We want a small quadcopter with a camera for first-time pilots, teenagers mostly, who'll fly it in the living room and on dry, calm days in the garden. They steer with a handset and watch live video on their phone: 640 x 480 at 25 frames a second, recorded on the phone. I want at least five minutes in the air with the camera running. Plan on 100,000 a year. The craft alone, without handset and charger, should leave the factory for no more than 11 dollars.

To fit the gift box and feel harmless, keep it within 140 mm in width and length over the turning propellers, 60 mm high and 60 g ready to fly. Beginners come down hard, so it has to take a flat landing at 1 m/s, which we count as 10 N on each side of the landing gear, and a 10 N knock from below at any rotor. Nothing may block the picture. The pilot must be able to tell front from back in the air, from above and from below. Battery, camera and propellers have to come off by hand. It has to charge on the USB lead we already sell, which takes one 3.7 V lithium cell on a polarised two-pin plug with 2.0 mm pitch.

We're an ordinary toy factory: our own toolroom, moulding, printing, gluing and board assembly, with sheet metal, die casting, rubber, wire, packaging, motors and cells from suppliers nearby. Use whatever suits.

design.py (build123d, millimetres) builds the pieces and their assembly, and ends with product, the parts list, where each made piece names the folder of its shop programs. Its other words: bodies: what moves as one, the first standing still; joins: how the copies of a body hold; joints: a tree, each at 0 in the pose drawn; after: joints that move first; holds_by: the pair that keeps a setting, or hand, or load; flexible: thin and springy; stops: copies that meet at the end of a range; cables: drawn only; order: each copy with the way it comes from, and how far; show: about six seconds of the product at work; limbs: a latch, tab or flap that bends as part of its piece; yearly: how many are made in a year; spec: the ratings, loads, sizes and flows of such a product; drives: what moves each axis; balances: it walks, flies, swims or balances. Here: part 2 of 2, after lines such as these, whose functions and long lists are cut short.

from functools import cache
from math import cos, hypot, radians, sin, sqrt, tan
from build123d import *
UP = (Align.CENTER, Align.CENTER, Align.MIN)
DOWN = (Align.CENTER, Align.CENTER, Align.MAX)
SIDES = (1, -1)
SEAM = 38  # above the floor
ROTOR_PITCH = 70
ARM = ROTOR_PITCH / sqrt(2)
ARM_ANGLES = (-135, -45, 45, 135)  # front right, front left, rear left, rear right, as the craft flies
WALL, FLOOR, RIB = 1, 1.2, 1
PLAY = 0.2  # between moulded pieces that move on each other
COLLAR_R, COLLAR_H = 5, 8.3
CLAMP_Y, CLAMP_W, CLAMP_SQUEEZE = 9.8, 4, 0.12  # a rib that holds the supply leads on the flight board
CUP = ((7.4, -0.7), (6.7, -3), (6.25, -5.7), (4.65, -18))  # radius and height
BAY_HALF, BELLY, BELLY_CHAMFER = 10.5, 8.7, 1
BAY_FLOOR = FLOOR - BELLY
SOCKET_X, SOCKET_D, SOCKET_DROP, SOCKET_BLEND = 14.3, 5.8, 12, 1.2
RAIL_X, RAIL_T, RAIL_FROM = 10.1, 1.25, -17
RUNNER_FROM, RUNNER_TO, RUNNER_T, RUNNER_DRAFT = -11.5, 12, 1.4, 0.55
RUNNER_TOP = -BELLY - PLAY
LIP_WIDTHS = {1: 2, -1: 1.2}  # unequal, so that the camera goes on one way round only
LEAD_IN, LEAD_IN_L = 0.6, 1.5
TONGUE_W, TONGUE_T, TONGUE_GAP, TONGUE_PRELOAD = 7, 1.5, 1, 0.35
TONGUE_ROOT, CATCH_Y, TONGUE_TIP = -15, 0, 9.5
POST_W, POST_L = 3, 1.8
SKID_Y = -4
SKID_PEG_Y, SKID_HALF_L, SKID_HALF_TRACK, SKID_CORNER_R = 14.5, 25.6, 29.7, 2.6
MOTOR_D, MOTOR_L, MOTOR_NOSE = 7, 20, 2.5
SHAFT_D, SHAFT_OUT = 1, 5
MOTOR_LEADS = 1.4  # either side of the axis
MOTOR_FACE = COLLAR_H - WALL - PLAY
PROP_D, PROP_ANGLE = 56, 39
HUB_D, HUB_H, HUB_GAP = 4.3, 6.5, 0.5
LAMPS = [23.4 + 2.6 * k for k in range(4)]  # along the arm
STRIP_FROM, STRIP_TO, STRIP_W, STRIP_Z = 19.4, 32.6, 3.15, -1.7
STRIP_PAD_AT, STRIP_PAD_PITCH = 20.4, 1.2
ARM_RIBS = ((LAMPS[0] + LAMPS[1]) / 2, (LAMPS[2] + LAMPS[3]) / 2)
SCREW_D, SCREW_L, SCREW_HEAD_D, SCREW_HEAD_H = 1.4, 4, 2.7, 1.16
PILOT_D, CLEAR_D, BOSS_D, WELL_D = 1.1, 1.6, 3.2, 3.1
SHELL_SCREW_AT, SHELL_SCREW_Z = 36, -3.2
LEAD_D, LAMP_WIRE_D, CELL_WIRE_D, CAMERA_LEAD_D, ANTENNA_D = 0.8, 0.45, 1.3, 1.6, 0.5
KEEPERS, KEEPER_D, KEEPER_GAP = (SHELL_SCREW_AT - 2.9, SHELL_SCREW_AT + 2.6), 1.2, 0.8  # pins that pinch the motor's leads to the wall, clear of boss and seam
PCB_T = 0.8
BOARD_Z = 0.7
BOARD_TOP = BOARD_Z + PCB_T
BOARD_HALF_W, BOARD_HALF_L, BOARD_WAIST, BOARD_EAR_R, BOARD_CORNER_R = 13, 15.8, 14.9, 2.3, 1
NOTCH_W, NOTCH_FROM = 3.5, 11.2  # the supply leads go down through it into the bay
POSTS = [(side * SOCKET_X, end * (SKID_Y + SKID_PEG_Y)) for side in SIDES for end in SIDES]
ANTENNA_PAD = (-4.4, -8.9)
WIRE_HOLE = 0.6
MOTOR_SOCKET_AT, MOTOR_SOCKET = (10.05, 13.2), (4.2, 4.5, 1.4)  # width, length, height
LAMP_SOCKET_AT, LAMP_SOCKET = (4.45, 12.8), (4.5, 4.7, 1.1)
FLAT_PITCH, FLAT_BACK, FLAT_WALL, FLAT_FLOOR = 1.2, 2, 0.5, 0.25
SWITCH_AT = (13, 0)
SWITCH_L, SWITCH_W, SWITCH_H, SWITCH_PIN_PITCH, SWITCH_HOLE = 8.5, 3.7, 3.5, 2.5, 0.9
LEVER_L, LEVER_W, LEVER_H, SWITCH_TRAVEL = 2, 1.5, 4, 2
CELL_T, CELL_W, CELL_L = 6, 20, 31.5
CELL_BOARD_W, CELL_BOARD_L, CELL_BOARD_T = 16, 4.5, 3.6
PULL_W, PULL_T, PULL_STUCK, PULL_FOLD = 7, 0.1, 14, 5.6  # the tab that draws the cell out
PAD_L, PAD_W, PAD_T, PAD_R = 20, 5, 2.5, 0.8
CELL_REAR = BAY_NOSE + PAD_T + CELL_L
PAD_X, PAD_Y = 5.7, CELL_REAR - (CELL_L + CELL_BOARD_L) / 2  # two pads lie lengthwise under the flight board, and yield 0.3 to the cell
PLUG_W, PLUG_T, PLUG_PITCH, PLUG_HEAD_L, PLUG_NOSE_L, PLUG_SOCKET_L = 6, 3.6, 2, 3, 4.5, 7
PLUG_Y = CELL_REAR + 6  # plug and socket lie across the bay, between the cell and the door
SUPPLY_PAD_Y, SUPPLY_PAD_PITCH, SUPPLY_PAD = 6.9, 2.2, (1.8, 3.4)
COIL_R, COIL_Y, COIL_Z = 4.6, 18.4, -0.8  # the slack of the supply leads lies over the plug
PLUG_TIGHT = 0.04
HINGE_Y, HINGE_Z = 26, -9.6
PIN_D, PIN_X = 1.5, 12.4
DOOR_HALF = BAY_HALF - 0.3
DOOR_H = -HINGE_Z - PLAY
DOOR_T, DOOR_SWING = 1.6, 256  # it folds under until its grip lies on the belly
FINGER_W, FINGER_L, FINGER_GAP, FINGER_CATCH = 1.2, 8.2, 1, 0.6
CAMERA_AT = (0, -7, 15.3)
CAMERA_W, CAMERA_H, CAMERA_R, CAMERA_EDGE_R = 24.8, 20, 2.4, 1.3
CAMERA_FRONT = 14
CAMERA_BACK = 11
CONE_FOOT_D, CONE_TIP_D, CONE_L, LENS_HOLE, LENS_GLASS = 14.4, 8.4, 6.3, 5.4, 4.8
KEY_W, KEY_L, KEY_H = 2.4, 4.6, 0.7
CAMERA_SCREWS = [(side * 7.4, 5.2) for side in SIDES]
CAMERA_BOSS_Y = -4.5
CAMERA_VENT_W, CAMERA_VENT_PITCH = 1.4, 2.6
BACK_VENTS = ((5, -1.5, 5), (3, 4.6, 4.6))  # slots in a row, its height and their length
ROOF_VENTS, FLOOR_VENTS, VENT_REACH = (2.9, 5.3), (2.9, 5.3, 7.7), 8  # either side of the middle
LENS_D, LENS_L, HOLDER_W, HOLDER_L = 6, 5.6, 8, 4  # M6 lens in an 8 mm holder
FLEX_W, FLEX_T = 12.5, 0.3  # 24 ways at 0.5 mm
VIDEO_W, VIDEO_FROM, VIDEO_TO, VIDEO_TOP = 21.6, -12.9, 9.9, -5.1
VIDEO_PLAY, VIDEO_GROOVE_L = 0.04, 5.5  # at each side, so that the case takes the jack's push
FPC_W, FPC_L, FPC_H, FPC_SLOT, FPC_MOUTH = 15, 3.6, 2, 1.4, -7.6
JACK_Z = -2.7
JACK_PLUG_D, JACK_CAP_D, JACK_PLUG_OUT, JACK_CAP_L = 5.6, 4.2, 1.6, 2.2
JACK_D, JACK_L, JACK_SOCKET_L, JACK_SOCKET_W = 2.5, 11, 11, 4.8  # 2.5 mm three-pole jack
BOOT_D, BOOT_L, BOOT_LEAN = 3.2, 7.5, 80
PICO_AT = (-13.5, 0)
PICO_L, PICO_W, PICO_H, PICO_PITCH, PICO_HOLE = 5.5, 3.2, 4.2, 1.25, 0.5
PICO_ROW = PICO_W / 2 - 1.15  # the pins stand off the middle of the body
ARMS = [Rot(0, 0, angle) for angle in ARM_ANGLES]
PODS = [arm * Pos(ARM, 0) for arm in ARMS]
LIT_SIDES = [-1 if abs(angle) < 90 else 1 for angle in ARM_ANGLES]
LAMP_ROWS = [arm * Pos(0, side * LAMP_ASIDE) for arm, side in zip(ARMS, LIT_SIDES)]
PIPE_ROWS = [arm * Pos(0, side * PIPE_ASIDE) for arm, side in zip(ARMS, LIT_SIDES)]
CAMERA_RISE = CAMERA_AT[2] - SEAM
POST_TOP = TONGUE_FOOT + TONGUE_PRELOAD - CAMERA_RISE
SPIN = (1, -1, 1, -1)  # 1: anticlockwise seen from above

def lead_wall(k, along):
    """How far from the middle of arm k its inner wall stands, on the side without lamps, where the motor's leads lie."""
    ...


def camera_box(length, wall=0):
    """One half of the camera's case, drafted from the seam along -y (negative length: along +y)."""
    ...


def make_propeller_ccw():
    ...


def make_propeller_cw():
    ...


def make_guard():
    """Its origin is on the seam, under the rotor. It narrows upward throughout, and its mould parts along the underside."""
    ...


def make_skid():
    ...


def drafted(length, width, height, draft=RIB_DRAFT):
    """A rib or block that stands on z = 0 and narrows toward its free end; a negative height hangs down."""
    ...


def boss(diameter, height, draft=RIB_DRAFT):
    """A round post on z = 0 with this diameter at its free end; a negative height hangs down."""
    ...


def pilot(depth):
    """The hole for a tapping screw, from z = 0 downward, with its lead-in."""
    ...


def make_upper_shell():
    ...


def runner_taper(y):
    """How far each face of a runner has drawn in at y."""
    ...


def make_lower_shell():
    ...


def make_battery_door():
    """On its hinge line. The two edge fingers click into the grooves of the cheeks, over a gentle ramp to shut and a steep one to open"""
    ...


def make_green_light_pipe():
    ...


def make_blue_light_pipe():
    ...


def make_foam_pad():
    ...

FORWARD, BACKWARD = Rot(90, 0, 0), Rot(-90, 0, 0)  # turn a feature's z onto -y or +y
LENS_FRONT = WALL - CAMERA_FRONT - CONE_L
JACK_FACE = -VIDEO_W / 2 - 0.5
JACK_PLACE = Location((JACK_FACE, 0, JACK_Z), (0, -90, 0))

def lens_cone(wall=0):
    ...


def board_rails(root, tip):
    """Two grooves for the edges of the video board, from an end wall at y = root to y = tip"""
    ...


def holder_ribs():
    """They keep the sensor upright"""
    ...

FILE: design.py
def jack_hole():
    with BuildPart() as hole:
        with Locations(JACK_PLACE * Pos(0, 0, -0.5)):
            Cylinder(JACK_PLUG_D / 2 + PLAY + 0.05, 3, align=UP)
    return hole.part


@cache
def make_camera_front():
    root = WALL / 2 - CAMERA_FRONT
    with BuildPart() as case:
        add(camera_box(CAMERA_FRONT))
        add(lens_cone())
        foot = lambda edge: edge.geom_type == GeomType.CIRCLE and abs(edge.radius - CONE_FOOT_D / 2) < 0.01
        fillet(case.edges().filter_by(foot), 2)
        with BuildSketch(Plane.XY.offset(CAMERA_H / 2 - 0.3)):  # key on the roof
            SlotOverall(2 * KEY_L, KEY_W, rotation=90)
            Rectangle(2 * KEY_W, 2 * KEY_L, align=(Align.CENTER, Align.MAX), mode=Mode.INTERSECT)
        extrude(amount=KEY_H + 0.3)
        add(camera_box(CAMERA_FRONT, WALL), mode=Mode.SUBTRACT)
        add(lens_cone(WALL), mode=Mode.SUBTRACT)
        with Locations(Pos(0, LENS_FRONT) * FORWARD):
            Cylinder(LENS_HOLE / 2, 2 * WALL, align=UP, mode=Mode.SUBTRACT)
        rim = lambda edge: edge.geom_type == GeomType.CIRCLE and abs(edge.radius - LENS_HOLE / 2) < 0.01
        chamfer(case.edges().filter_by(rim).sort_by(Axis.Y)[0], 0.25)
        # Ribs that square the sensor's holder, rails of the board, screw bosses
        add(holder_ribs())
        add(board_rails(root, root + VIDEO_GROOVE_L))
        with Locations(*[Pos(x, root, z) * BACKWARD for x, z in CAMERA_SCREWS]):
            add(boss(BOSS_D, CAMERA_BOSS_Y - root))
        with Locations(*[Pos(x, CAMERA_BOSS_Y, z) * BACKWARD for x, z in CAMERA_SCREWS]):
            add(pilot(CAMERA_BOSS_Y - root - WALL), mode=Mode.SUBTRACT)
        add(jack_hole(), mode=Mode.SUBTRACT)
    return case.part


def camera_wells():
    """For the heads of the camera's screws"""
    with BuildPart() as wells:
        with Locations(*[Pos(x, CAMERA_BACK, z) * FORWARD for x, z in CAMERA_SCREWS]):
            add(boss(WELL_D, CAMERA_BACK - CAMERA_BOSS_Y - WALL))
    return wells.part


def runner_section(side, y, lead=0):
    """A stem with an outward flange, at y of the airframe; lead draws in the flange's edge and underside."""
    taper, top, stem = runner_taper(y), RUNNER_TOP - CAMERA_RISE, RAIL_X - LIP_WIDTHS[side] - PLAY
    edge, under, foot = RAIL_X - PLAY - taper - lead, top - RUNNER_T + taper + lead / 2, CAMERA_H / 2 - WALL
    outline = [(stem - RUNNER_T + taper, foot), (stem - taper - lead / 3, foot), (stem - taper - lead / 3, under), (edge, under), (edge, top - taper), (stem - RUNNER_T + taper, top - taper)]
    return Face(Wire.make_polygon([(side * x, y - CAMERA_AT[1], z) for x, z in outline]))


def runner_side():
    """The runners from the side: they stand on the roof of the back half, and reach out before and behind it."""
    front, rear, roof = RUNNER_FROM - CAMERA_AT[1], RUNNER_TO - CAMERA_AT[1], CAMERA_H / 2
    heel = CAMERA_BACK - CAMERA_EDGE_R
    return [(front, roof + 1.2), (0, roof + 0.2), (0, roof - 0.7), (heel, roof - 0.7), (rear, roof + 2), (rear, roof + 6), (front, roof + 6)]


def runners():
    with BuildPart() as pair:
        for side in SIDES:
            loft([runner_section(side, RUNNER_FROM), runner_section(side, RUNNER_TO - LEAD_IN_L), runner_section(side, RUNNER_TO, LEAD_IN)], ruled=True)
        with BuildSketch(Plane.YZ):
            Polygon(*runner_side(), align=None)
        extrude(amount=CAMERA_W, both=True, mode=Mode.INTERSECT)
    return pair.part


def catch_post():
    """The key runs on over the back half, and ends in the post that the tongue presses on and catches"""
    face, roof, top = CATCH_Y - CAMERA_AT[1], CAMERA_H / 2, POST_TOP
    with BuildPart() as post:
        with BuildSketch(Plane.YZ):
            rear = face + POST_L
            Polygon((0, roof - 0.5), (rear + 0.8, roof - 0.5), (rear, top - 0.4), (rear - 0.5, top - 0.03), (face, top), (face, roof + 0.3), (0, roof + 0.2), align=None)
        extrude(amount=POST_W, both=True)
        with Locations(Pos(0, 0, roof) * BACKWARD):
            add(drafted(POST_W, 10, CAMERA_BACK), mode=Mode.INTERSECT)
    return post.part


def seam_vents():
    """Slots from the seam in floor and roof: air passes round the video board, and the rotors blow through them"""
    places = [(side * x, level * (CAMERA_H - WALL) / 2) for level, row in ((1, ROOF_VENTS), (-1, FLOOR_VENTS)) for x in row for side in SIDES]
    with BuildPart() as slots:
        with Locations(*[Pos(x, 0, z) * BACKWARD for x, z in places]):
            add(drafted(CAMERA_VENT_W, WALL + 0.7, VENT_REACH))
    return slots.part


@cache
def make_camera_back():
    """The half under the belly, with the runners and the post that hang the camera"""
    root = CAMERA_BACK - WALL / 2
    with BuildPart() as case:
        add(camera_box(-CAMERA_BACK))
        add(runners())
        add(catch_post())
        add(camera_box(-CAMERA_BACK, WALL), mode=Mode.SUBTRACT)
        add(seam_vents(), mode=Mode.SUBTRACT)
        add(board_rails(root, root - VIDEO_GROOVE_L))
        with Locations(*[Pos(x, root, z) * FORWARD for x, z in CAMERA_SCREWS]):
            add(boss(WELL_D + 2 * WALL, root - CAMERA_BOSS_Y))
        # Ribs whose ends reach into the front half and line the two up
        inner_x, inner_z = CAMERA_W / 2 - WALL, CAMERA_H / 2 - WALL
        for x, z, turn in ((0, inner_z, 0), (0, -inner_z, 180), (inner_x, 1.5, 90), (-inner_x, 1.5, -90)):
            with Locations(Pos(x, 0, z) * Rot(0, turn, 0)):
                with Locations(Pos(0, root, -0.4) * FORWARD):
                    add(drafted(RIB + 0.3, 1.6, root))
                with Locations(Pos(0, 0, -0.62) * FORWARD):
                    add(drafted(RIB, 0.95, 1.5, 1))
        add(camera_wells(), mode=Mode.SUBTRACT)
        with Locations(*[Pos(x, CAMERA_BOSS_Y, z) * BACKWARD for x, z in CAMERA_SCREWS]):
            Cylinder(CLEAR_D / 2, 2 * WALL, align=UP, mode=Mode.SUBTRACT)
        with BuildSketch(Plane.XZ.offset(-CAMERA_BACK)):
            for count, height, length in BACK_VENTS:
                with Locations((0, height)):
                    with GridLocations(CAMERA_VENT_PITCH, 0, count, 1):
                        SlotOverall(length, CAMERA_VENT_W, rotation=90)
        extrude(amount=WALL, mode=Mode.SUBTRACT)
        add(jack_hole(), mode=Mode.SUBTRACT)
    return case.part


# ---------------------------------------------------------------- Boards

CORNERS = [(1 if abs(angle) < 90 else -1, 1 if angle > 0 else -1) for angle in ARM_ANGLES]
MOTOR_SOCKETS = [((side * MOTOR_SOCKET_AT[0], end * MOTOR_SOCKET_AT[1]), 90 * side) for side, end in CORNERS]  # place and turn; unturned, the leads leave toward -y
LAMP_SOCKETS = [((side * LAMP_SOCKET_AT[0], end * LAMP_SOCKET_AT[1]), 90 + 90 * end) for side, end in CORNERS]
SWITCH_PINS = [(SWITCH_AT[0], SWITCH_AT[1] + k * SWITCH_PIN_PITCH) for k in (-1, 0, 1)]
PICO_PINS = [(PICO_AT[0] + PICO_ROW, PICO_AT[1] + k * PICO_PITCH) for k in (-1, 0, 1)]
SUPPLY_PADS = [(side * SUPPLY_PAD_PITCH / 2, SUPPLY_PAD_Y) for side in SIDES]
STRIP_PADS = [(STRIP_PAD_AT - LAMPS[0], side * STRIP_PAD_PITCH / 2) for side in SIDES]
STRIP_HOLE = 0.5
VIDEO_ANTENNA_PAD = (1.4, 8.4)


def flight_board_outline():
    y = SKID_Y + SKID_PEG_Y
    with BuildSketch() as outline:
        with BuildLine():
            FilletPolyline((0, BOARD_HALF_L), (BOARD_HALF_W, BOARD_HALF_L), (BOARD_HALF_W, y + BOARD_EAR_R), (SOCKET_X, y + BOARD_EAR_R), radius=BOARD_CORNER_R)
            ear = TangentArc((SOCKET_X, y + BOARD_EAR_R), (SOCKET_X + BOARD_EAR_R * cos(radians(20)), y - BOARD_EAR_R * sin(radians(20))), tangent=(1, 0))
            TangentArc((BOARD_WAIST, 0), ear @ 1, tangent=(0, 1))
            Polyline((BOARD_WAIST, 0), (0, 0), (0, BOARD_HALF_L))
        make_face()
        mirror(about=Plane.XZ)
        mirror(about=Plane.YZ)
        with Locations((0, NOTCH_FROM)):
            RectangleRounded(NOTCH_W, BOARD_HALF_L, BOARD_CORNER_R, align=(Align.CENTER, Align.MIN), mode=Mode.SUBTRACT)
    return outline.face()


def make_flight_board():
    with BuildPart() as board:  # nothing passes through it over the cell: its flat underside is the roof of the bay
        with BuildSketch():
            add(flight_board_outline())
            for places, hole in ((POSTS, CLEAR_D), (SWITCH_PINS, SWITCH_HOLE), (PICO_PINS, PICO_HOLE)):
                with Locations(*places):
                    Circle(hole / 2, mode=Mode.SUBTRACT)
        extrude(amount=PCB_T)
    return board.part


def light_strip_outline():
    with BuildSketch() as outline:
        with Locations(((STRIP_FROM + STRIP_TO) / 2 - LAMPS[0], 0)):
            RectangleRounded(STRIP_TO - STRIP_FROM, STRIP_W, 0.5)
    return outline.face()


def make_light_strip():
    with BuildPart() as strip:  # its origin is under the first lamp
        with BuildSketch():
            add(light_strip_outline())
            with Locations(*STRIP_PADS):
                Circle(STRIP_HOLE / 2, mode=Mode.SUBTRACT)
        extrude(amount=PCB_T)
    return strip.part


def video_board_outline():
    with BuildSketch() as outline:
        with Locations((0, (VIDEO_FROM + VIDEO_TO) / 2)):
            RectangleRounded(VIDEO_W, VIDEO_TO - VIDEO_FROM, 1)
    return outline.face()


def make_video_board():
    with BuildPart() as board:
        with BuildSketch():
            add(video_board_outline())
            with Locations(VIDEO_ANTENNA_PAD):
                Circle(WIRE_HOLE / 2, mode=Mode.SUBTRACT)
        extrude(amount=PCB_T)
    return board.part


# ---------------------------------------------------------------- Bought parts


def make_motor_can():
    with BuildPart() as can:
        Cylinder(MOTOR_D / 2, MOTOR_L, align=DOWN)
        fillet(can.edges().group_by(Axis.Z)[-1], 0.4)
        Cylinder(MOTOR_NOSE / 2, 0.5, align=UP)
        with Locations((0, 0, -MOTOR_L)):
            Cylinder(MOTOR_D / 2 - 0.5, 0.4, align=UP, mode=Mode.SUBTRACT)  # the brush cap lies inside the rim
        with Locations((0, 0, 0.5)):
            Cylinder(SHAFT_D / 2 + 0.03, MOTOR_L - 2.45, align=DOWN, mode=Mode.SUBTRACT)
    return can.part


def make_motor_shaft():
    with BuildPart() as shaft:
        with Locations((0, 0, SHAFT_OUT)):
            Cylinder(SHAFT_D / 2, SHAFT_OUT + MOTOR_L - 3, align=DOWN)
        chamfer(shaft.edges().group_by(Axis.Z)[-1], 0.1)
    return shaft.part


def make_screw():
    tip = 0.8 * SCREW_D
    with BuildPart() as screw:
        with BuildSketch(Plane.XZ):
            head = SCREW_HEAD_D / 2
            Polygon((0, -SCREW_L), (0.15, -SCREW_L), (SCREW_D / 2, tip - SCREW_L), (SCREW_D / 2, 0), (head, 0), (head, 0.65), (0.95, SCREW_HEAD_H), (0, SCREW_HEAD_H), align=None)
        revolve(axis=Axis.Z)
        with BuildSketch(Plane.XY.offset(SCREW_HEAD_H)):  # cross recess
            Rectangle(1.5, 0.35)
            Rectangle(0.35, 1.5)
        extrude(amount=-0.7, mode=Mode.SUBTRACT)
    return screw.part


def make_cell():
    """The pouch; its origin is under the rear end of its protection board."""
    with BuildPart() as cell:
        with Locations((0, -CELL_BOARD_L, 0)):
            Box(CELL_W, CELL_L - CELL_BOARD_L, CELL_T, align=(Align.CENTER, Align.MAX, Align.MIN))
        fillet(cell.edges().filter_by(Axis.Y), 0.3 * CELL_T)
        fillet(cell.faces().sort_by(Axis.Y)[0].edges(), 0.12 * CELL_T)
    return cell.part


def make_cell_protection():
    with BuildPart() as board:
        Box(CELL_BOARD_W, CELL_BOARD_L, CELL_BOARD_T, align=(Align.CENTER, Align.MAX, Align.MIN))
        fillet(board.faces().sort_by(Axis.Y)[-1].edges(), 0.5)
    return board.part


def make_cell_tab():
    """Polyester tape under the pouch: it passes under the plug and lies folded behind the door."""
    door, fold = HINGE_Y - DOOR_T / 2 - PLAY - CELL_REAR, 4 * PULL_T
    with BuildPart() as tab:
        with BuildSketch(Plane.YZ):
            with BuildLine():
                FilletPolyline((-CELL_BOARD_L - PULL_STUCK, -PULL_T / 2), (door, -PULL_T / 2), (door, PULL_FOLD), (door - fold, PULL_FOLD), (door - fold, 0.5), radius=1.5 * PULL_T)
            trace(line_width=PULL_T)
        extrude(amount=PULL_W / 2, both=True)
    return tab.part


def flat_plug_outline(size, tight=0):
    """Two cut corners at its nose key the plug."""
    width, length, _ = size
    with BuildSketch() as outline:
        with Locations((0, FLAT_BACK - length / 2)):
            Rectangle(width - 2 * FLAT_WALL + tight, length - 2 * FLAT_WALL + tight)
        chamfer(outline.vertices().group_by(Axis.Y)[-1], FLAT_WALL)
    return outline.face()


def flat_socket(size):
    """An open tray; the leads leave through a notch toward -y."""
    width, length, height = size
    with BuildPart() as socket:
        with Locations((0, FLAT_BACK)):
            Box(width, length, height, align=(Align.CENTER, Align.MAX, Align.MIN))
        extrude(Pos(0, 0, FLAT_FLOOR) * flat_plug_outline(size), height, mode=Mode.SUBTRACT)
        with Locations((0, 0, FLAT_FLOOR)):
            Box(FLAT_PITCH + LEAD_D + 0.1, length, height, align=(Align.CENTER, Align.MAX, Align.MIN), mode=Mode.SUBTRACT)
    return socket.part


def flat_plug(size):
    with BuildPart() as plug:
        extrude(Pos(0, 0, FLAT_FLOOR) * flat_plug_outline(size, PLUG_TIGHT), size[2] + 0.1 - FLAT_FLOOR)
    return plug.part


def make_motor_socket():
    return flat_socket(MOTOR_SOCKET)


def make_motor_plug():
    return flat_plug(MOTOR_SOCKET)


def make_lamp_socket():
    return flat_socket(LAMP_SOCKET)


def make_lamp_plug():
    return flat_plug(LAMP_SOCKET)


def plug_nose(width, thickness):
    """Two cut corners key it against the wrong polarity."""
    with BuildPart() as nose:
        Box(PLUG_NOSE_L, thickness, width, align=(Align.MIN, Align.CENTER, Align.CENTER))
        chamfer(nose.edges().filter_by(Axis.X).group_by(Axis.Z)[-1], 0.8)
    return nose.part


def make_cell_socket():
    """On the flight board's supply leads; its origin is the middle of its mouth, and it opens to -x."""
    with BuildPart() as socket:
        Box(PLUG_SOCKET_L, PLUG_T, PLUG_W, align=(Align.MIN, Align.CENTER, Align.CENTER))
        fillet(socket.edges().filter_by(Axis.X), 0.5)
        add(plug_nose(PLUG_W - 1, PLUG_T - 1), mode=Mode.SUBTRACT)
    return socket.part


def make_cell_plug():
    with BuildPart() as plug:
        Box(PLUG_HEAD_L, PLUG_T, PLUG_W, align=(Align.MAX, Align.CENTER, Align.CENTER))
        fillet(plug.edges().filter_by(Axis.X), 0.5)
        add(plug_nose(PLUG_W - 1 + PLUG_TIGHT, PLUG_T - 1 + PLUG_TIGHT))
    return plug.part


def make_switch_body():
    with BuildPart() as body:
        Box(SWITCH_L - 0.4, SWITCH_W - 0.4, SWITCH_H, align=UP)
        with Locations((0, 0, 0.8)):
            Box(SWITCH_L, SWITCH_W, SWITCH_H - 0.8, align=UP)  # folded steel frame
        with Locations((0, 0, SWITCH_H)):
            Box(LEVER_L + SWITCH_TRAVEL + 0.1, LEVER_W + 0.2, 1, align=DOWN, mode=Mode.SUBTRACT)
        with GridLocations(SWITCH_PIN_PITCH, 0, 3, 1):
            Box(0.6, 0.4, PCB_T + 0.8, align=DOWN)  # pins, clipped
    return body.part


def make_switch_lever():
    with BuildPart() as lever:
        with Locations((-SWITCH_TRAVEL / 2, 0, SWITCH_H - 0.95)):
            Box(LEVER_L, LEVER_W, LEVER_H + 0.95, align=UP)
    return lever.part


def make_camera_socket():
    """PicoBlade header, upright."""
    with BuildPart() as socket:
        Box(PICO_L, PICO_W, PICO_H, align=UP)
        with Locations((0, 0, PICO_H)):
            Box(PICO_L - 1.2, PICO_W - 0.9, 3, align=DOWN, mode=Mode.SUBTRACT)
            Box(2, PICO_W, 3, align=(Align.CENTER, Align.MIN, Align.MAX), mode=Mode.SUBTRACT)  # keyway
        with Locations(*[(k * PICO_PITCH, PICO_ROW) for k in (-1, 0, 1)]):
            Box(0.32, 0.32, PCB_T + 0.6, align=DOWN)
    return socket.part


def make_camera_plug():
    with BuildPart() as plug:
        with Locations((0, 0, PICO_H)):
            Box(PICO_L - 1.2 + PLUG_TIGHT, PICO_W - 0.9, 3, align=DOWN)
            Box(1.8, PICO_W / 2 - 0.1, 2.6, align=(Align.CENTER, Align.MIN, Align.MAX))  # key
            Box(PICO_L - 0.6, PICO_W - 0.4, 1.8, align=UP)
    return plug.part


def make_jack_socket():
    """2.5 mm jack socket for surface mounting; its origin is the middle of its mouth, and it opens to -x."""
    with BuildPart() as socket:
        with Locations((0.5, 0, VIDEO_TOP - JACK_Z)):
            Box(JACK_SOCKET_L, JACK_SOCKET_W, JACK_SOCKET_W - 0.3, align=(Align.MIN, Align.CENTER, Align.MIN))
        with Locations(Rot(0, 90, 0)):
            Cylinder(1.9, 0.5, align=UP)
            Cylinder((JACK_D - PLUG_TIGHT) / 2, JACK_L + 0.1, align=UP, mode=Mode.SUBTRACT)
    return socket.part


def make_jack_plug():
    """Right-angle 2.5 mm plug, moulded on the camera's lead; its axis is z, and its shoulder lies on z = 0."""
    barrel = JACK_FACE + CAMERA_W / 2 + JACK_PLUG_OUT
    with BuildPart() as plug:
        Cylinder(JACK_PLUG_D / 2, barrel, align=UP)
        Cylinder(JACK_CAP_D / 2, barrel + JACK_CAP_L, align=UP)
        fillet(plug.edges().filter_by(GeomType.CIRCLE).filter_by(lambda edge: edge.center().Z > 1 and edge.radius > JACK_CAP_D / 2 + 0.1 or edge.center().Z > barrel + 1), 0.5)
        with Locations(Location((0, 0, barrel + 0.2), (0, 0, BOOT_LEAN)) * Rot(0, 90, 0)):
            Cone(BOOT_D / 2, BOOT_D / 2 - 0.3, BOOT_L, align=UP)
        Cylinder(JACK_D / 2, JACK_L, align=DOWN)
        chamfer(plug.edges().group_by(Axis.Z)[0], 0.6)
    return plug.part


def make_camera_module():
    """Lens barrel, sensor holder and flex tail; the barrel's front is at the origin and it looks along -y."""
    back, level = LENS_L + HOLDER_L, VIDEO_TOP + FPC_SLOT
    end = FPC_MOUTH - LENS_FRONT
    with BuildPart() as module:
        with Locations(BACKWARD):
            Cylinder(LENS_D / 2, LENS_L, align=UP)
            with Locations((0, 0, LENS_L)):
                Cylinder(LENS_D / 2 + 0.5, 1.6, align=DOWN)
                Box(HOLDER_W, HOLDER_W, HOLDER_L, align=UP)
            Cylinder(LENS_GLASS / 2, 0.6, align=UP, mode=Mode.SUBTRACT)
        with BuildSketch(Plane.YZ) as tail:
            Polygon((back, 3), (back, level - FLEX_T / 2), (end, level - FLEX_T / 2), (end, level + FLEX_T / 2), (back + FLEX_T, level + FLEX_T / 2), (back + FLEX_T, 3), align=None)
            corners = tail.vertices().filter_by(lambda v: v.X < end - 0.1 and v.Y < 0).sort_by(Axis.X)
            fillet(corners[1], 0.6)
            fillet(tail.vertices().group_by(Axis.Y)[0].sort_by(Axis.X)[0], 0.6 + FLEX_T)
        extrude(amount=HOLDER_W / 2 - 0.5, both=True)
        with Locations((0, end - 0.8, level)):
            Box(FLEX_W, 3.3, FLEX_T, align=(Align.CENTER, Align.MIN, Align.CENTER))
    return module.part


def make_camera_lens():
    with BuildPart() as lens:
        with BuildSketch():
            with BuildLine():
                r = LENS_GLASS / 2
                Polyline((0, -0.7), (0, 0.6), (r, 0.6), (r, 0))
                TangentArc((0, -0.7), (r, 0), tangent=(1, 0))
            make_face()
        revolve(axis=Axis.Y)
    return lens.part


def make_flex_socket():
    """24 ways at 0.5 mm; its origin is under its mouth."""
    with BuildPart() as socket:
        Box(FPC_W, FPC_L, FPC_H, align=(Align.CENTER, Align.MIN, Align.MIN))
        with Locations((0, 0, FPC_SLOT)):
            Box(FLEX_W, 2.5, FLEX_T, align=(Align.CENTER, Align.MIN, Align.CENTER), mode=Mode.SUBTRACT)
    return socket.part


# ---------------------------------------------------------------- Places

BODY = Pos(0, 0, SEAM)
CAMERA = Pos(CAMERA_AT)
UNDER_BOARD = Rot(0, 0, 90) * Rot(180, 0, 0)
MOTORS = [BODY * pod * Pos(0, 0, MOTOR_FACE) for pod in PODS]
HUBS = [Pos((BODY * pod).position) * Pos(0, 0, COLLAR_H + HUB_GAP) for pod in PODS]
ROTORS = ("front right", "front left", "rear left", "rear right")
SWITCH = BODY * Pos(*SWITCH_AT, BOARD_Z) * UNDER_BOARD
PICO = BODY * Pos(*PICO_AT, BOARD_Z) * UNDER_BOARD
CELL = BODY * Pos(0, CELL_REAR, BAY_FLOOR)
PLUG_END = (PLUG_HEAD_L + PLUG_SOCKET_L) / 2
CELL_SOCKET = BODY * Pos(PLUG_HEAD_L - PLUG_END, PLUG_Y, BAY_FLOOR + PLUG_W / 2)
DOOR = BODY * Pos(0, HINGE_Y, HINGE_Z)
LIGHTS = [BODY * row * Pos(LAMPS[0], 0) for row in LAMP_ROWS]
PIPE_PLACES = [BODY * row * Pos(LAMPS[0], 0) for row in PIPE_ROWS]
MOTOR_PLUGS, LAMP_PLUGS = ([BODY * Location((*at, BOARD_TOP), (0, 0, turn)) for at, turn in sockets] for sockets in (MOTOR_SOCKETS, LAMP_SOCKETS))


# ---------------------------------------------------------------- Cables


def cable(diameter, finish, stations):
    """stations: places, each with the cable's heading there."""
    through = [["frame", [round(v, 2) for v in place], [round(v, 3) for v in heading.normalized()]] for place, heading in stations]
    return {"d": diameter, "finish": finish, "through": through}


def placed(frame, stations):
    turn = Location((0, 0, 0), frame.orientation)
    return [((frame * Pos(place)).position, (turn * Pos(heading)).position) for place, heading in stations]


def into_plug(place, size, pin):
    """A lead ends level in the back of its flat plug. Pin 0 is plus."""
    return placed(place, [(((pin - 0.5) * FLAT_PITCH, FLAT_BACK + FLAT_WALL - size[1], (size[2] + FLAT_FLOOR) / 2), (0, 1, 0))])


def motor_lead(k, pin):
    """Folded up the can before this is pressed in, it lies in the inward vent, then behind the keepers, one lead over the other, and beside the light strip."""
    free, foot, (side, end) = -LIT_SIDES[k], MOTOR_FACE - MOTOR_L, CORNERS[k]
    upper = (side * end < 0) == bool(pin)
    aside, level = free * (-1 if upper else 1), SHELL_SCREW_Z + WALL + LEAD_D * (0.55 + upper)
    wall = lambda along: free * (lead_wall(k, along) - KEEPER_GAP / 2 - 0.03)
    way = placed(BODY * ARMS[k], [
        ((ARM, aside * MOTOR_LEADS, foot + 0.4), (0, 0, -1)),
        ((ARM - 2.3, aside * 0.8, foot - 2.2), (-1, -aside * 0.25, 0)),
        ((ARM - 4.65, aside * 0.42, foot + 0.3), (0, 0, 1)),
        ((ARM - 4.2, aside * 0.42, -5.6 + upper), (0, 0, 1)),
        ((ARM - 7, free * 1.5 + aside * 0.2, level - 0.3), (-1, free * 0.55, 0.3)),
        *[((at, wall(at), level), (-1, wall(at - 0.5) - wall(at + 0.5), 0)) for at in KEEPERS[::-1]],
        ((ARM_RIBS[1], free * 2.3, level + 0.55), (-1, 0, 0.1)),
        ((ARM_RIBS[0], free * (2.8 - 1.1 * (upper == (end > 0))), 0.1 + 0.3 * upper), (-1, -free * 0.3 * (end > 0), 0.3)),
    ])
    if end > 0:  # a quarter turn at the rear
        radius = 2.4 + FLAT_PITCH * upper
        way += placed(BODY, [((side * (BOARD_HALF_W - 0.9 + radius * cos(radians(20))), MOTOR_SOCKET_AT[1] + 3 - radius * sin(radians(20)), BOARD_TOP + 0.3), (-side * sin(radians(20)), -cos(radians(20)), 0.3))])
    return way + into_plug(MOTOR_PLUGS[k], MOTOR_SOCKET, pin)


def lamp_wire(k, pin):
    """From the inner end of a light strip, round the corner of the flight board."""
    (x, y), (side, end) = STRIP_PADS[pin], CORNERS[k]
    outer = (side * end < 0) != bool(pin)
    lane = end * (BOARD_HALF_L + 1 + 0.5 * outer)
    way = placed(LIGHTS[k], [((x, y, STRIP_Z + PCB_T), (0, 0, 1))])
    way += placed(BODY, [((side * (BOARD_HALF_W - 2), lane, 0.9 + 0.3 * outer), (-side, 0, 0.1)), ((side * (LAMP_SOCKET_AT[0] + 2.2), lane, BOARD_TOP + 0.3), (-side, 0, 0.15))])
    return way + into_plug(LAMP_PLUGS[k], LAMP_SOCKET, pin)


def contact(end, pole):
    return end * PLUG_END, PLUG_Y, BAY_FLOOR + PLUG_W / 2 + (pole - 0.5) * PLUG_PITCH

def into_contact(end, pole, start):
    """A half turn from over the protection board down to the connector, round the end of both."""
    start, finish = Vector(start), Vector(contact(end, pole))
    bulge = (start + finish) / 2 + Vector(end * (finish.Y - start.Y) / 2, 0, 0.8 + 0.5 * pole)
    return [(start, (end, 0, 0)), (bulge, (0, finish.Y - start.Y, 1.3 * (finish.Z - start.Z))), (finish, (-end, 0, 0))]


def supply_lead(pole):
    """From the clamping rib down into the bay, where it lies in a coil: 52 mm or more, so that the socket comes 30 mm out. Pole 0 is plus."""
    (x, y), flat = SUPPLY_PADS[pole], BOARD_TOP + CELL_WIRE_D / 2
    aside = (0.5 - pole) * (CELL_WIRE_D + 0.05)
    radius, middle = COIL_R + aside, -COIL_R
    coil = [((aside, COIL_Y, COIL_Z), (0, 1, 0)), ((middle, COIL_Y + radius, COIL_Z), (-1, 0, 0)), ((middle - radius, COIL_Y, COIL_Z), (0, -1, 0)), ((middle, COIL_Y - radius, COIL_Z - 0.3), (1, 0, -0.1))]
    return placed(BODY, [((x, y, flat), (0, 1, 0)), ((aside, CLAMP_Y + 1, flat), (0, 1, 0)), *coil, *into_contact(1, pole, (PLUG_END - 0.6, COIL_Y - radius, COIL_Z - 0.7))])


def cell_lead(pole):
    """From the protection board, along its top and round to the plug: 25 mm."""
    y, z = CELL_REAR - 3.2 + (CELL_WIRE_D + 0.05) * pole, BAY_FLOOR + CELL_BOARD_T + CELL_WIRE_D / 2
    return placed(BODY, [((CELL_BOARD_W / 2 - 1, y, z), (-1, 0, 0)), *into_contact(-1, pole, (0.6 - PLUG_END, y, z))])


def camera_lead():
    """A bow to the rear gives the slack to draw the jack plug."""
    lean, bend = Vector(0, sin(radians(BOOT_LEAN)), cos(radians(BOOT_LEAN))), 5.5
    boot = Vector(CAMERA_AT) + Vector(-CAMERA_W / 2 - JACK_PLUG_OUT - 0.2, 0, JACK_Z) + lean * BOOT_L
    bow = boot + Vector(0, 1 - lean.Z, lean.Y) * bend
    return [(boot, lean), (bow, Vector(0, 0, 1)), ((PICO * Pos(0, 0, PICO_H + 1.8)).position, Vector(0, 0, 1))]


def radio_antenna():
    """A quarter wave, 31 mm, curled under the dome."""
    x, y = ANTENNA_PAD
    ring = [((9 * sin(radians(a)), -9 * cos(radians(a)), 7.5), (cos(radians(a)), sin(radians(a)), 0)) for a in (10, 55, 100, 145)]
    return placed(BODY, [((x, y, BOARD_TOP), (0, 0, 1)), ((x + 0.6, y, 4.2), (0.5, 0, 1)), *ring])


def video_antenna():
    """A quarter wave, 31 mm, along the inside of the camera's case."""
    x, y = VIDEO_ANTENNA_PAD
    return placed(CAMERA, [((x, y, VIDEO_TOP), (0, 0, 1)), ((x + 3, y, 0), (1, 0, 0)), ((x + 4.5, y, 0), (1, 0, 0)), ((x + 7.5, y - 3, 0), (0, -1, 0)), ((x + 7.5, -12.6, 0), (0, -1, 0))])


if __name__ == "__main__":
    can, shaft, screw, skid, pad, strip = make_motor_can(), make_motor_shaft(), make_screw(), make_skid(), make_foam_pad(), make_light_strip()
    anticlockwise, clockwise, green, blue = make_propeller_ccw(), make_propeller_cw(), make_green_light_pipe(), make_blue_light_pipe()
    guard = make_guard()
    motor_socket, motor_plug, lamp_socket, lamp_plug = make_motor_socket(), make_motor_plug(), make_lamp_socket(), make_lamp_plug()
    assembly = Compound(children=[
        BODY * make_lower_shell(),  # Lower shell-1
        BODY * make_upper_shell(),  # Upper shell-1
        *[BODY * pod * guard for pod in PODS],  # Guard
        *[Location((0, SKID_Y, 0), (0, 0, turn)) * skid for turn in (0, 180)],  # Skid
        *[place * can for place in MOTORS[1::2]],  # Motor can
        *[place * shaft for place in MOTORS[1::2]],  # Motor shaft
        *[place * can for place in MOTORS[0::2]],  # Motor can CCW
        *[place * shaft for place in MOTORS[0::2]],  # Motor shaft CCW
        *[place * Rot(0, 0, -PROP_ANGLE) * anticlockwise for place in HUBS[0::2]],  # Propeller CCW
        *[place * Rot(0, 0, PROP_ANGLE) * clockwise for place in HUBS[1::2]],  # Propeller CW
        *[place * green for place in PIPE_PLACES[:2]],  # Green light pipe
        *[place * blue for place in PIPE_PLACES[2:]],  # Blue light pipe
        *[place * Pos(0, 0, STRIP_Z) * strip for place in LIGHTS[:2]],  # Green light strip
        *[place * Pos(0, 0, STRIP_Z) * strip for place in LIGHTS[2:]],  # Blue light strip
        BODY * Pos(0, 0, BOARD_Z) * make_flight_board(),  # Flight board-1
        SWITCH * make_switch_body(),  # Switch body-1
        SWITCH * make_switch_lever(),  # Switch lever-1
        CELL_SOCKET * make_cell_socket(),  # Cell socket-1
        PICO * make_camera_socket(),  # Camera socket-1
        *[place * motor_socket for place in MOTOR_PLUGS],  # Motor socket
        *[place * motor_plug for place in MOTOR_PLUGS],  # Motor plug
        *[place * lamp_socket for place in LAMP_PLUGS],  # Lamp socket
        *[place * lamp_plug for place in LAMP_PLUGS],  # Lamp plug
        *[BODY * Pos(x, y, BOARD_TOP) * screw for x, y in POSTS],  # Screw
        *[BODY * arm * Location((SHELL_SCREW_AT, 0, SHELL_SCREW_Z), (180, 0, 0)) * screw for arm in ARMS],  # Screw
        *[CAMERA * Pos(x, CAMERA_BOSS_Y + WALL, z) * BACKWARD * screw for x, z in CAMERA_SCREWS],  # Screw
        CELL * Pos(0, -CELL_L, PAD_W / 2) * FORWARD * pad,  # Foam pad-1
        *[BODY * Location((side * PAD_X, PAD_Y, BOARD_Z - PAD_T), (0, 0, 90)) * pad for side in SIDES],  # Foam pad
        CELL * make_cell(),  # Cell-1
        CELL * make_cell_protection(),  # Cell protection-1
        CELL * make_cell_tab(),  # Cell tab-1
        CELL_SOCKET * make_cell_plug(),  # Cell plug-1
        DOOR * make_battery_door(),  # Battery door-1
        CAMERA * make_camera_front(),  # Camera front-1
        CAMERA * make_camera_back(),  # Camera back-1
        CAMERA * Pos(0, 0, VIDEO_TOP - PCB_T) * make_video_board(),  # Video board-1
        CAMERA * Pos(0, FPC_MOUTH, VIDEO_TOP) * make_flex_socket(),  # Flex socket-1
        CAMERA * Pos(JACK_FACE, 0, JACK_Z) * make_jack_socket(),  # Jack socket-1
        CAMERA * Pos(0, LENS_FRONT) * make_camera_module(),  # Camera module-1
        CAMERA * Pos(0, LENS_FRONT) * make_camera_lens(),  # Camera lens-1
        CAMERA * JACK_PLACE * make_jack_plug(),  # Jack plug-1
        PICO * make_camera_plug(),  # Camera plug-1
    ])


def copies(name, *numbers):
    return [f"{name}-{n}" for n in numbers]


BLACK, WHITE = "#26231f plastic", "#dedbd8 plastic"
MOTOR_CW = "coreless motor 7 x 20, shaft 1, 3.7 V, 48000 rpm, clockwise, red plus and blue minus"
MOTOR_CCW = "coreless motor 7 x 20, shaft 1, 3.7 V, 48000 rpm, anticlockwise, white plus and black minus"
SLIDE_SWITCH = "miniature slide switch SS-12D00 with short pins, 0.5 A 50 V"
POUCH = "lithium polymer pouch cell 602030, 3.7 V, 300 mAh, 30C steady and 60C in bursts, with 20 A protection board, AWG 22 leads and pull tab"
SENSOR = "camera module OV2640 with JPEG encoder, run at 640 x 480, M6 lens, 24-way flex"
PROPELLERS = ("Propeller CCW-1", "Propeller CW-1", "Propeller CCW-2", "Propeller CW-2")
CANS = ("Motor can CCW-1", "Motor can-1", "Motor can CCW-2", "Motor can-2")
SHAFTS = ("Motor shaft CCW-1", "Motor shaft-1", "Motor shaft CCW-2", "Motor shaft-2")
FLAT_SOCKETS = copies("Motor socket", 1, 2, 3, 4) + copies("Lamp socket", 1, 2, 3, 4)
FLAT_PLUGS = copies("Motor plug", 1, 2, 3, 4) + copies("Lamp plug", 1, 2, 3, 4)
PIPES = copies("Green light pipe", 1, 2) + copies("Blue light pipe", 1, 2)
STRIPS = copies("Green light strip", 1, 2) + copies("Blue light strip", 1, 2)
GUARDS = copies("Guard", 1, 2, 3, 4)
FINGER_X, FINGER_Z, FINGER_BEND = DOOR_HALF - FINGER_W - FINGER_GAP / 2, DOOR_H - FINGER_L, 5
TONGUE_BEND = 5.5
CATCHES_IN = {"left door catch": FINGER_BEND, "right door catch": FINGER_BEND}
LEAD_COLOURS = {-1: ("red", "blue"), 1: ("white", "black")}
ABOVE, BELOW, FRONT, REAR = [0, 0, 1], [0, 0, -1], [0, -1, 0], [0, 1, 0]


def spin(turns):
    return {f"{name} rotor": 360 * turns * way for name, way in zip(ROTORS, SPIN)}


product = {
    "name": "Palm-size camera quadcopter",
    "yearly": 100000,
    "pieces": {
        "Lower shell": {"folder": "lower_shell", "material": "ABS", "finish": WHITE},
        "Upper shell": {"folder": "upper_shell", "material": "ABS", "finish": BLACK},
        "Guard": {"folder": "guard", "material": "ABS", "finish": BLACK},
        "Skid": {"folder": "skid", "material": "PP", "finish": WHITE},
        "Propeller CCW": {"folder": "propeller_ccw", "material": "PP", "finish": BLACK},
        "Propeller CW": {"folder": "propeller_cw", "material": "PP", "finish": BLACK},
        "Battery door": {"folder": "battery_door", "material": "PP", "finish": WHITE},
        "Green light pipe": {"folder": "green_light_pipe", "material": "PC", "finish": "#9fd060 plastic"},
        "Blue light pipe": {"folder": "blue_light_pipe", "material": "PC", "finish": "#62b4e0 plastic"},
        "Camera front": {"folder": "camera_front", "material": "ABS", "finish": BLACK},
        "Camera back": {"folder": "camera_back", "material": "ABS", "finish": BLACK},
        "Foam pad": {"folder": "foam_pad", "material": "foam", "finish": "black foam"},
        "Flight board": {"folder": "flight_board", "material": "FR4", "finish": "green plastic"},
        "Video board": {"folder": "video_board", "material": "FR4", "finish": "green plastic"},
        "Green light strip": {"folder": "green_light_strip", "material": "FR4", "finish": "white plastic"},
        "Blue light strip": {"folder": "blue_light_strip", "material": "FR4", "finish": "white plastic"},
        "Motor can": {"bought": MOTOR_CW, "material": "steel, nickel plated", "finish": "nickel", "grams": 3.31},
        "Motor shaft": {"bought": MOTOR_CW, "material": "stainless steel", "finish": "steel", "grams": 0.18},
        "Motor can CCW": {"bought": MOTOR_CCW, "material": "steel, nickel plated", "finish": "nickel", "grams": 3.31},
        "Motor shaft CCW": {"bought": MOTOR_CCW, "material": "stainless steel", "finish": "steel", "grams": 0.18},
        "Motor socket": {"bought": "board socket 1.2 mm, 2 pins, surface mount, keyed, 2.5 A", "material": "PA6", "finish": "black plastic", "grams": 0.03},
        "Motor plug": {"bought": "plug 1.2 mm, 2 pins, keyed, 2.5 A, on the motor's leads", "material": "PA6", "finish": "black plastic", "grams": 0.03},
        "Lamp socket": {"bought": "slim board socket 1.2 mm, 2 pins, surface mount, keyed", "material": "PA6", "finish": "white plastic", "grams": 0.03},
        "Lamp plug": {"bought": "slim plug 1.2 mm, 2 pins, keyed, on AWG 32 wires", "material": "PA6", "finish": "white plastic", "grams": 0.02},
        "Screw": {"bought": f"TAPPING {SCREW_D}x{SCREW_L}"},
        "Switch body": {"bought": SLIDE_SWITCH, "material": "zinc steel", "finish": "zinc steel", "grams": 0.24},
        "Switch lever": {"bought": SLIDE_SWITCH, "material": "pom", "finish": "black plastic", "grams": 0.04},
        "Cell": {"bought": POUCH, "material": "foil pouch, lithium polymer", "finish": "silver foil", "grams": 7.2},
        "Cell protection": {"bought": POUCH, "material": "circuit board under polyimide tape", "finish": "yellow tape", "grams": 0.5},
        "Cell tab": {"bought": POUCH, "material": "PET", "finish": "red plastic", "grams": 0.04, "flexible": True},
        "Cell plug": {"bought": "battery plug, 2 round contacts at 2.0 mm, polarised, 9 A steady and 15 A in bursts, on the cell's leads", "material": "PA6", "finish": "white plastic", "grams": 0.15},
        "Cell socket": {"bought": "battery socket, 2 round contacts at 2.0 mm, polarised, 9 A steady and 15 A in bursts, on AWG 22 leads", "material": "PA6", "finish": "white plastic", "grams": 0.2},
        "Camera socket": {"bought": "board socket 1.25 mm, 3 pins, upright", "material": "PA6", "finish": "white plastic", "grams": 0.08},
        "Camera plug": {"bought": "plug 1.25 mm, 3 pins, on the camera lead", "material": "PA6", "finish": "white plastic", "grams": 0.07},
        "Jack plug": {"bought": "jack plug 2.5 mm, 3 poles, right angle, on the camera lead", "material": "PVC", "finish": BLACK, "grams": 0.55},
        "Jack socket": {"bought": "jack socket 2.5 mm, 3 poles, surface mount", "material": "PA6", "finish": "black plastic", "grams": 0.3},
        "Flex socket": {"bought": "flex socket 0.5 mm, 24 ways", "material": "PA6", "finish": "white plastic", "grams": 0.15},
        "Camera module": {"bought": SENSOR, "material": "PC", "finish": "black plastic", "grams": 0.55},
        "Camera lens": {"bought": SENSOR, "material": "glass", "finish": "#8a5a34 glass", "grams": 0.04},
    },
    "bodies": {
        "frame": ["Lower shell-1"],
        **{f"{name} rotor": [SHAFTS[k], PROPELLERS[k]] for k, name in enumerate(ROTORS)},
        "door": ["Battery door-1"],
        "lever": ["Switch lever-1"],
    },
    "joins": [
        ["Upper shell-1", "Lower shell-1", "snap"],  # the loops at the pods; four screws hold the arms
        ["Camera back-1", "Lower shell-1", "snap"],
        *[[name, "Lower shell-1", "press"] for name in copies("Skid", 1, 2)],  # barbed pegs
        *[[name, "Lower shell-1", "press"] for name in CANS],  # between the crests of the cup's ribs
        *[[name, "Upper shell-1", "glue"] for name in PIPES + GUARDS],
        *[[name, shaft, "press"] for name, shaft in zip(PROPELLERS, SHAFTS)],
        *[[name, "Flight board-1", "solder"] for name in ("Switch body-1", "Camera socket-1", *FLAT_SOCKETS)],
        *[[name, "Video board-1", "solder"] for name in ("Flex socket-1", "Jack socket-1")],
        ["Foam pad-1", "Lower shell-1", "glue"],
        *[[name, "Flight board-1", "glue"] for name in copies("Foam pad", 2, 3)],
        *[[name, "Cell-1", "glue"] for name in ("Cell protection-1", "Cell tab-1")],  # taped on by the cell's maker
        ["Camera module-1", "Camera front-1", "glue"],
        ["Camera lens-1", "Camera module-1", "glue"],  # the module is bought with its glass fixed in the barrel
        # The plugs come apart by hand, and are held by the friction of their contacts
        *[[plug, socket, "press"] for plug, socket in zip(FLAT_PLUGS, FLAT_SOCKETS)],
        ["Cell plug-1", "Cell socket-1", "press"],
        ["Camera plug-1", "Camera socket-1", "press"],
        ["Jack plug-1", "Jack socket-1", "press"],
    ],
    "joints": [
        *[{"name": f"{name} rotor", "type": "hinge", "on": "frame", "moves": f"{name} rotor", "at": list(MOTORS[k].position), "axis": [0, 0, 1]} for k, name in enumerate(ROTORS)],
        {"name": "battery door", "type": "hinge", "on": "frame", "moves": "door", "at": list(DOOR.position), "axis": [-1, 0, 0], "range": [0, DOOR_SWING], "after": CATCHES_IN, "holds_by": ["Battery door-1", "Lower shell-1"]},
        {"name": "power switch", "type": "slide", "on": "frame", "moves": "lever", "at": list((SWITCH * Pos(0, 0, SWITCH_H)).position), "axis": [0, 1, 0], "range": [0, SWITCH_TRAVEL]},
    ],
    "limbs": [
        *[{"name": name, "of": "Battery door-1", "box": [[min(side * FINGER_X, side * PIN_X), -1.5, FINGER_Z], [max(side * FINGER_X, side * PIN_X), 1.5, DOOR_H + 0.5]], "at": list((DOOR * Pos(side * (DOOR_HALF - FINGER_W / 2), 0, FINGER_Z)).position), "axis": [0, -side, 0], "range": [0, FINGER_BEND]}
          for name, side in zip(CATCHES_IN, SIDES)],
        {"name": "camera catch", "of": "Lower shell-1", "box": [[-TONGUE_W / 2 - 0.5, TONGUE_ROOT, -SOCKET_DROP - 0.5], [TONGUE_W / 2 + 0.5, TONGUE_TIP + 0.5, BAY_FLOOR]], "at": [0, TONGUE_ROOT, SEAM - BELLY], "axis": [1, 0, 0], "range": [0, TONGUE_BEND]},
    ],
    "stops": [
        {"joint": "battery door", "at": 0, "between": ["Battery door-1", "Upper shell-1"]},
        {"joint": "battery door", "at": DOOR_SWING, "between": ["Battery door-1", "Lower shell-1"]},
    ],
    # Direct drive. Hover: 19,200 rpm, 0.64 mN m, 0.95 A. Full throttle, from a half-spent to a fresh cell:
    # 23,900 to 25,500 rpm, 1 to 1.1 mN m, 1.45 to 1.65 A and 22 to 26 g a rotor, which is 1.5 to 1.8 times the weight.
    "drives": [{"joint": f"{name} rotor", "by": [CANS[k], SHAFTS[k]], "rated": 0.0009, "peak": 0.0011, "speed": 141000, "brake": False} for k, name in enumerate(ROTORS)],
    "balances": True,
    # Rails
    #   VBAT    cell, 3.7 V (3.1 to 4.2), behind its protection board, through the 9 A plug and AWG 22 leads: 3.1 A in hover and 7 A at full
    #           throttle, of the cell's 9; 9.5 A for a moment in a punch-out and 11 A with four blocked rotors, of its 18 in bursts
    #   VSW     VBAT behind the 1 A fuse and the slide switch, 0.12 A: regulator, cell divider and light strips
    #   +3V0    regulator U3, 20 mA: radio microcontroller U1 and six-axis gyro U2 (I2C)
    #   CAMERA  VBAT behind the switch Q6 and a resettable 0.75 A fuse, 0.25 A: on the jack's tip, with ground on its sleeve
    #   +3V3    on the video board, stepped up to 4.5 V and down again, so that it holds as the cell sags: Wi-Fi chip 0.17 A; from it +2V8 and +1V2 for the sensor, 55 mA (flex tail)
    # The slide switch carries VSW only; the motors are fed from VBAT, past it. The cell is unplugged to be charged on a separate USB lead.
    # Motors: front right Q1, front left Q2, rear left Q3, rear right Q4; low-side MOSFETs of 5.7 A, each with a Schottky diode and a keyed socket.
    # Lamps: Q5 blinks all four strips, each on a keyed socket. The jack's ring is the shutter signal, with 1 k at either end.
    # Camera: JPEG frames of 30 kB, 25 a second, go by Wi-Fi to a phone; it is switched off after a minute on the ground, where no rotor cools it.
    # Stop: with the switch off, on the handset's stop or after a crash, all four gates are pulled low; on a lost signal or a flat cell the craft sinks first.
    "cables": [
        *[cable(LEAD_D, f"{LEAD_COLOURS[SPIN[k]][lead]} plastic", motor_lead(k, lead)) for k in range(4) for lead in range(2)],
        *[cable(LAMP_WIRE_D, f"{colour} plastic", lamp_wire(k, lead)) for k in range(4) for lead, colour in enumerate(("red", "black"))],
        *[cable(CELL_WIRE_D, f"{colour} plastic", lead(pole)) for lead in (supply_lead, cell_lead) for pole, colour in enumerate(("red", "black"))],
        cable(CAMERA_LEAD_D, "black rubber", camera_lead()),
        cable(ANTENNA_D, "white plastic", radio_antenna()),
        cable(ANTENNA_D, "black plastic", video_antenna()),
    ],
    "order": [
        {"put": ["Lower shell-1"]},
        *[{"put": list(motor), "from": ABOVE, "travel": 20} for motor in zip(CANS, SHAFTS)],  # with their leads folded up the inward side
        {"put": STRIPS, "from": ABOVE, "travel": 10},
        {"put": ["Foam pad-1"], "from": ABOVE, "travel": 12},
        {"group": "flight electronics", "steps": [
            {"put": ["Flight board-1"]},
            {"put": FLAT_SOCKETS, "from": ABOVE, "travel": 5},  # the supply leads and the antenna are soldered on top here, on the bench
            {"put": ["Camera socket-1"], "from": BELOW, "travel": 5},
            {"put": ["Switch body-1", "Switch lever-1"], "from": BELOW, "travel": 5},
            {"put": copies("Foam pad", 2, 3), "from": BELOW, "travel": 5},
        ]},
        {"put": ["@flight electronics"], "from": ABOVE, "travel": 15},
        {"put": copies("Screw", 1, 2, 3, 4), "from": ABOVE, "travel": 10},
        {"put": FLAT_PLUGS, "from": ABOVE, "travel": 5},
        {"put": ["Cell-1", "Cell protection-1", "Cell tab-1"], "from": REAR, "travel": 45},
        {"group": "cell connector", "steps": [{"put": ["Cell socket-1"]}, {"put": ["Cell plug-1"], "from": [-1, 0, 0], "travel": 6}]},
        {"put": ["@cell connector"], "from": ABOVE, "travel": 12},
        {"put": ["Battery door-1"], "from": ABOVE, "travel": 15},
        {"group": "top", "steps": [{"put": ["Upper shell-1"]}, {"put": PIPES, "from": BELOW, "travel": 10}, {"put": GUARDS, "from": ABOVE, "travel": 10}]},
        {"put": ["@top"], "from": ABOVE, "travel": 25},
        {"put": copies("Screw", 5, 6, 7, 8), "from": BELOW, "travel": 10},
        {"put": copies("Skid", 1, 2), "from": BELOW, "travel": 12},
        {"group": "video electronics", "steps": [
            {"put": ["Video board-1"]},
            {"put": ["Flex socket-1", "Jack socket-1"], "from": ABOVE, "travel": 5},
            {"put": ["Camera module-1", "Camera lens-1"], "from": FRONT, "travel": 8},
        ]},
        {"group": "camera", "steps": [
            {"put": ["Camera front-1"]},
            {"put": ["@video electronics"], "from": REAR, "travel": 25},
            {"put": ["Camera back-1"], "from": REAR, "travel": 20},
            {"put": copies("Screw", 9, 10), "from": REAR, "travel": 20},
        ]},
        {"put": ["@camera"], "from": FRONT, "travel": 50},
        {"put": ["Jack plug-1"], "from": [-1, 0, 0], "travel": 12},
        {"put": ["Camera plug-1"], "from": BELOW, "travel": 5},
        {"put": list(PROPELLERS), "from": ABOVE, "travel": 10},
    ],
    "show": [
        {"move": CATCHES_IN, "seconds": 0.1},
        {"move": {"battery door": 140}, "seconds": 0.4},
        {"move": {"battery door": 0}, "seconds": 0.4},
        {"move": dict.fromkeys(CATCHES_IN, 0), "seconds": 0.1},
        {"move": {"power switch": SWITCH_TRAVEL}, "seconds": 0.3},
        {"light": True, "seconds": 0.3},
        {"move": spin(2), "seconds": 1.4, "steady": True},
        {"move": spin(14), "seconds": 3, "steady": True},
    ],
    "spec": {
        "grams": 52, "size": [131, 131, 53], "volts": 3.7, "watts": 11.5, "run_hours": 0.087,
        "loads": [  # a landing at 1 m/s, and a knock under a pod
            {"on": "Skid-1", "newtons": 10, "way": ABOVE, "at": [SKID_HALF_TRACK, SKID_Y, 0]},
            {"on": "Lower shell-1", "newtons": 10, "way": ABOVE, "at": [ROTOR_PITCH / 2, -ROTOR_PITCH / 2, SEAM + CUP[3][1]]},
        ],
    },
}
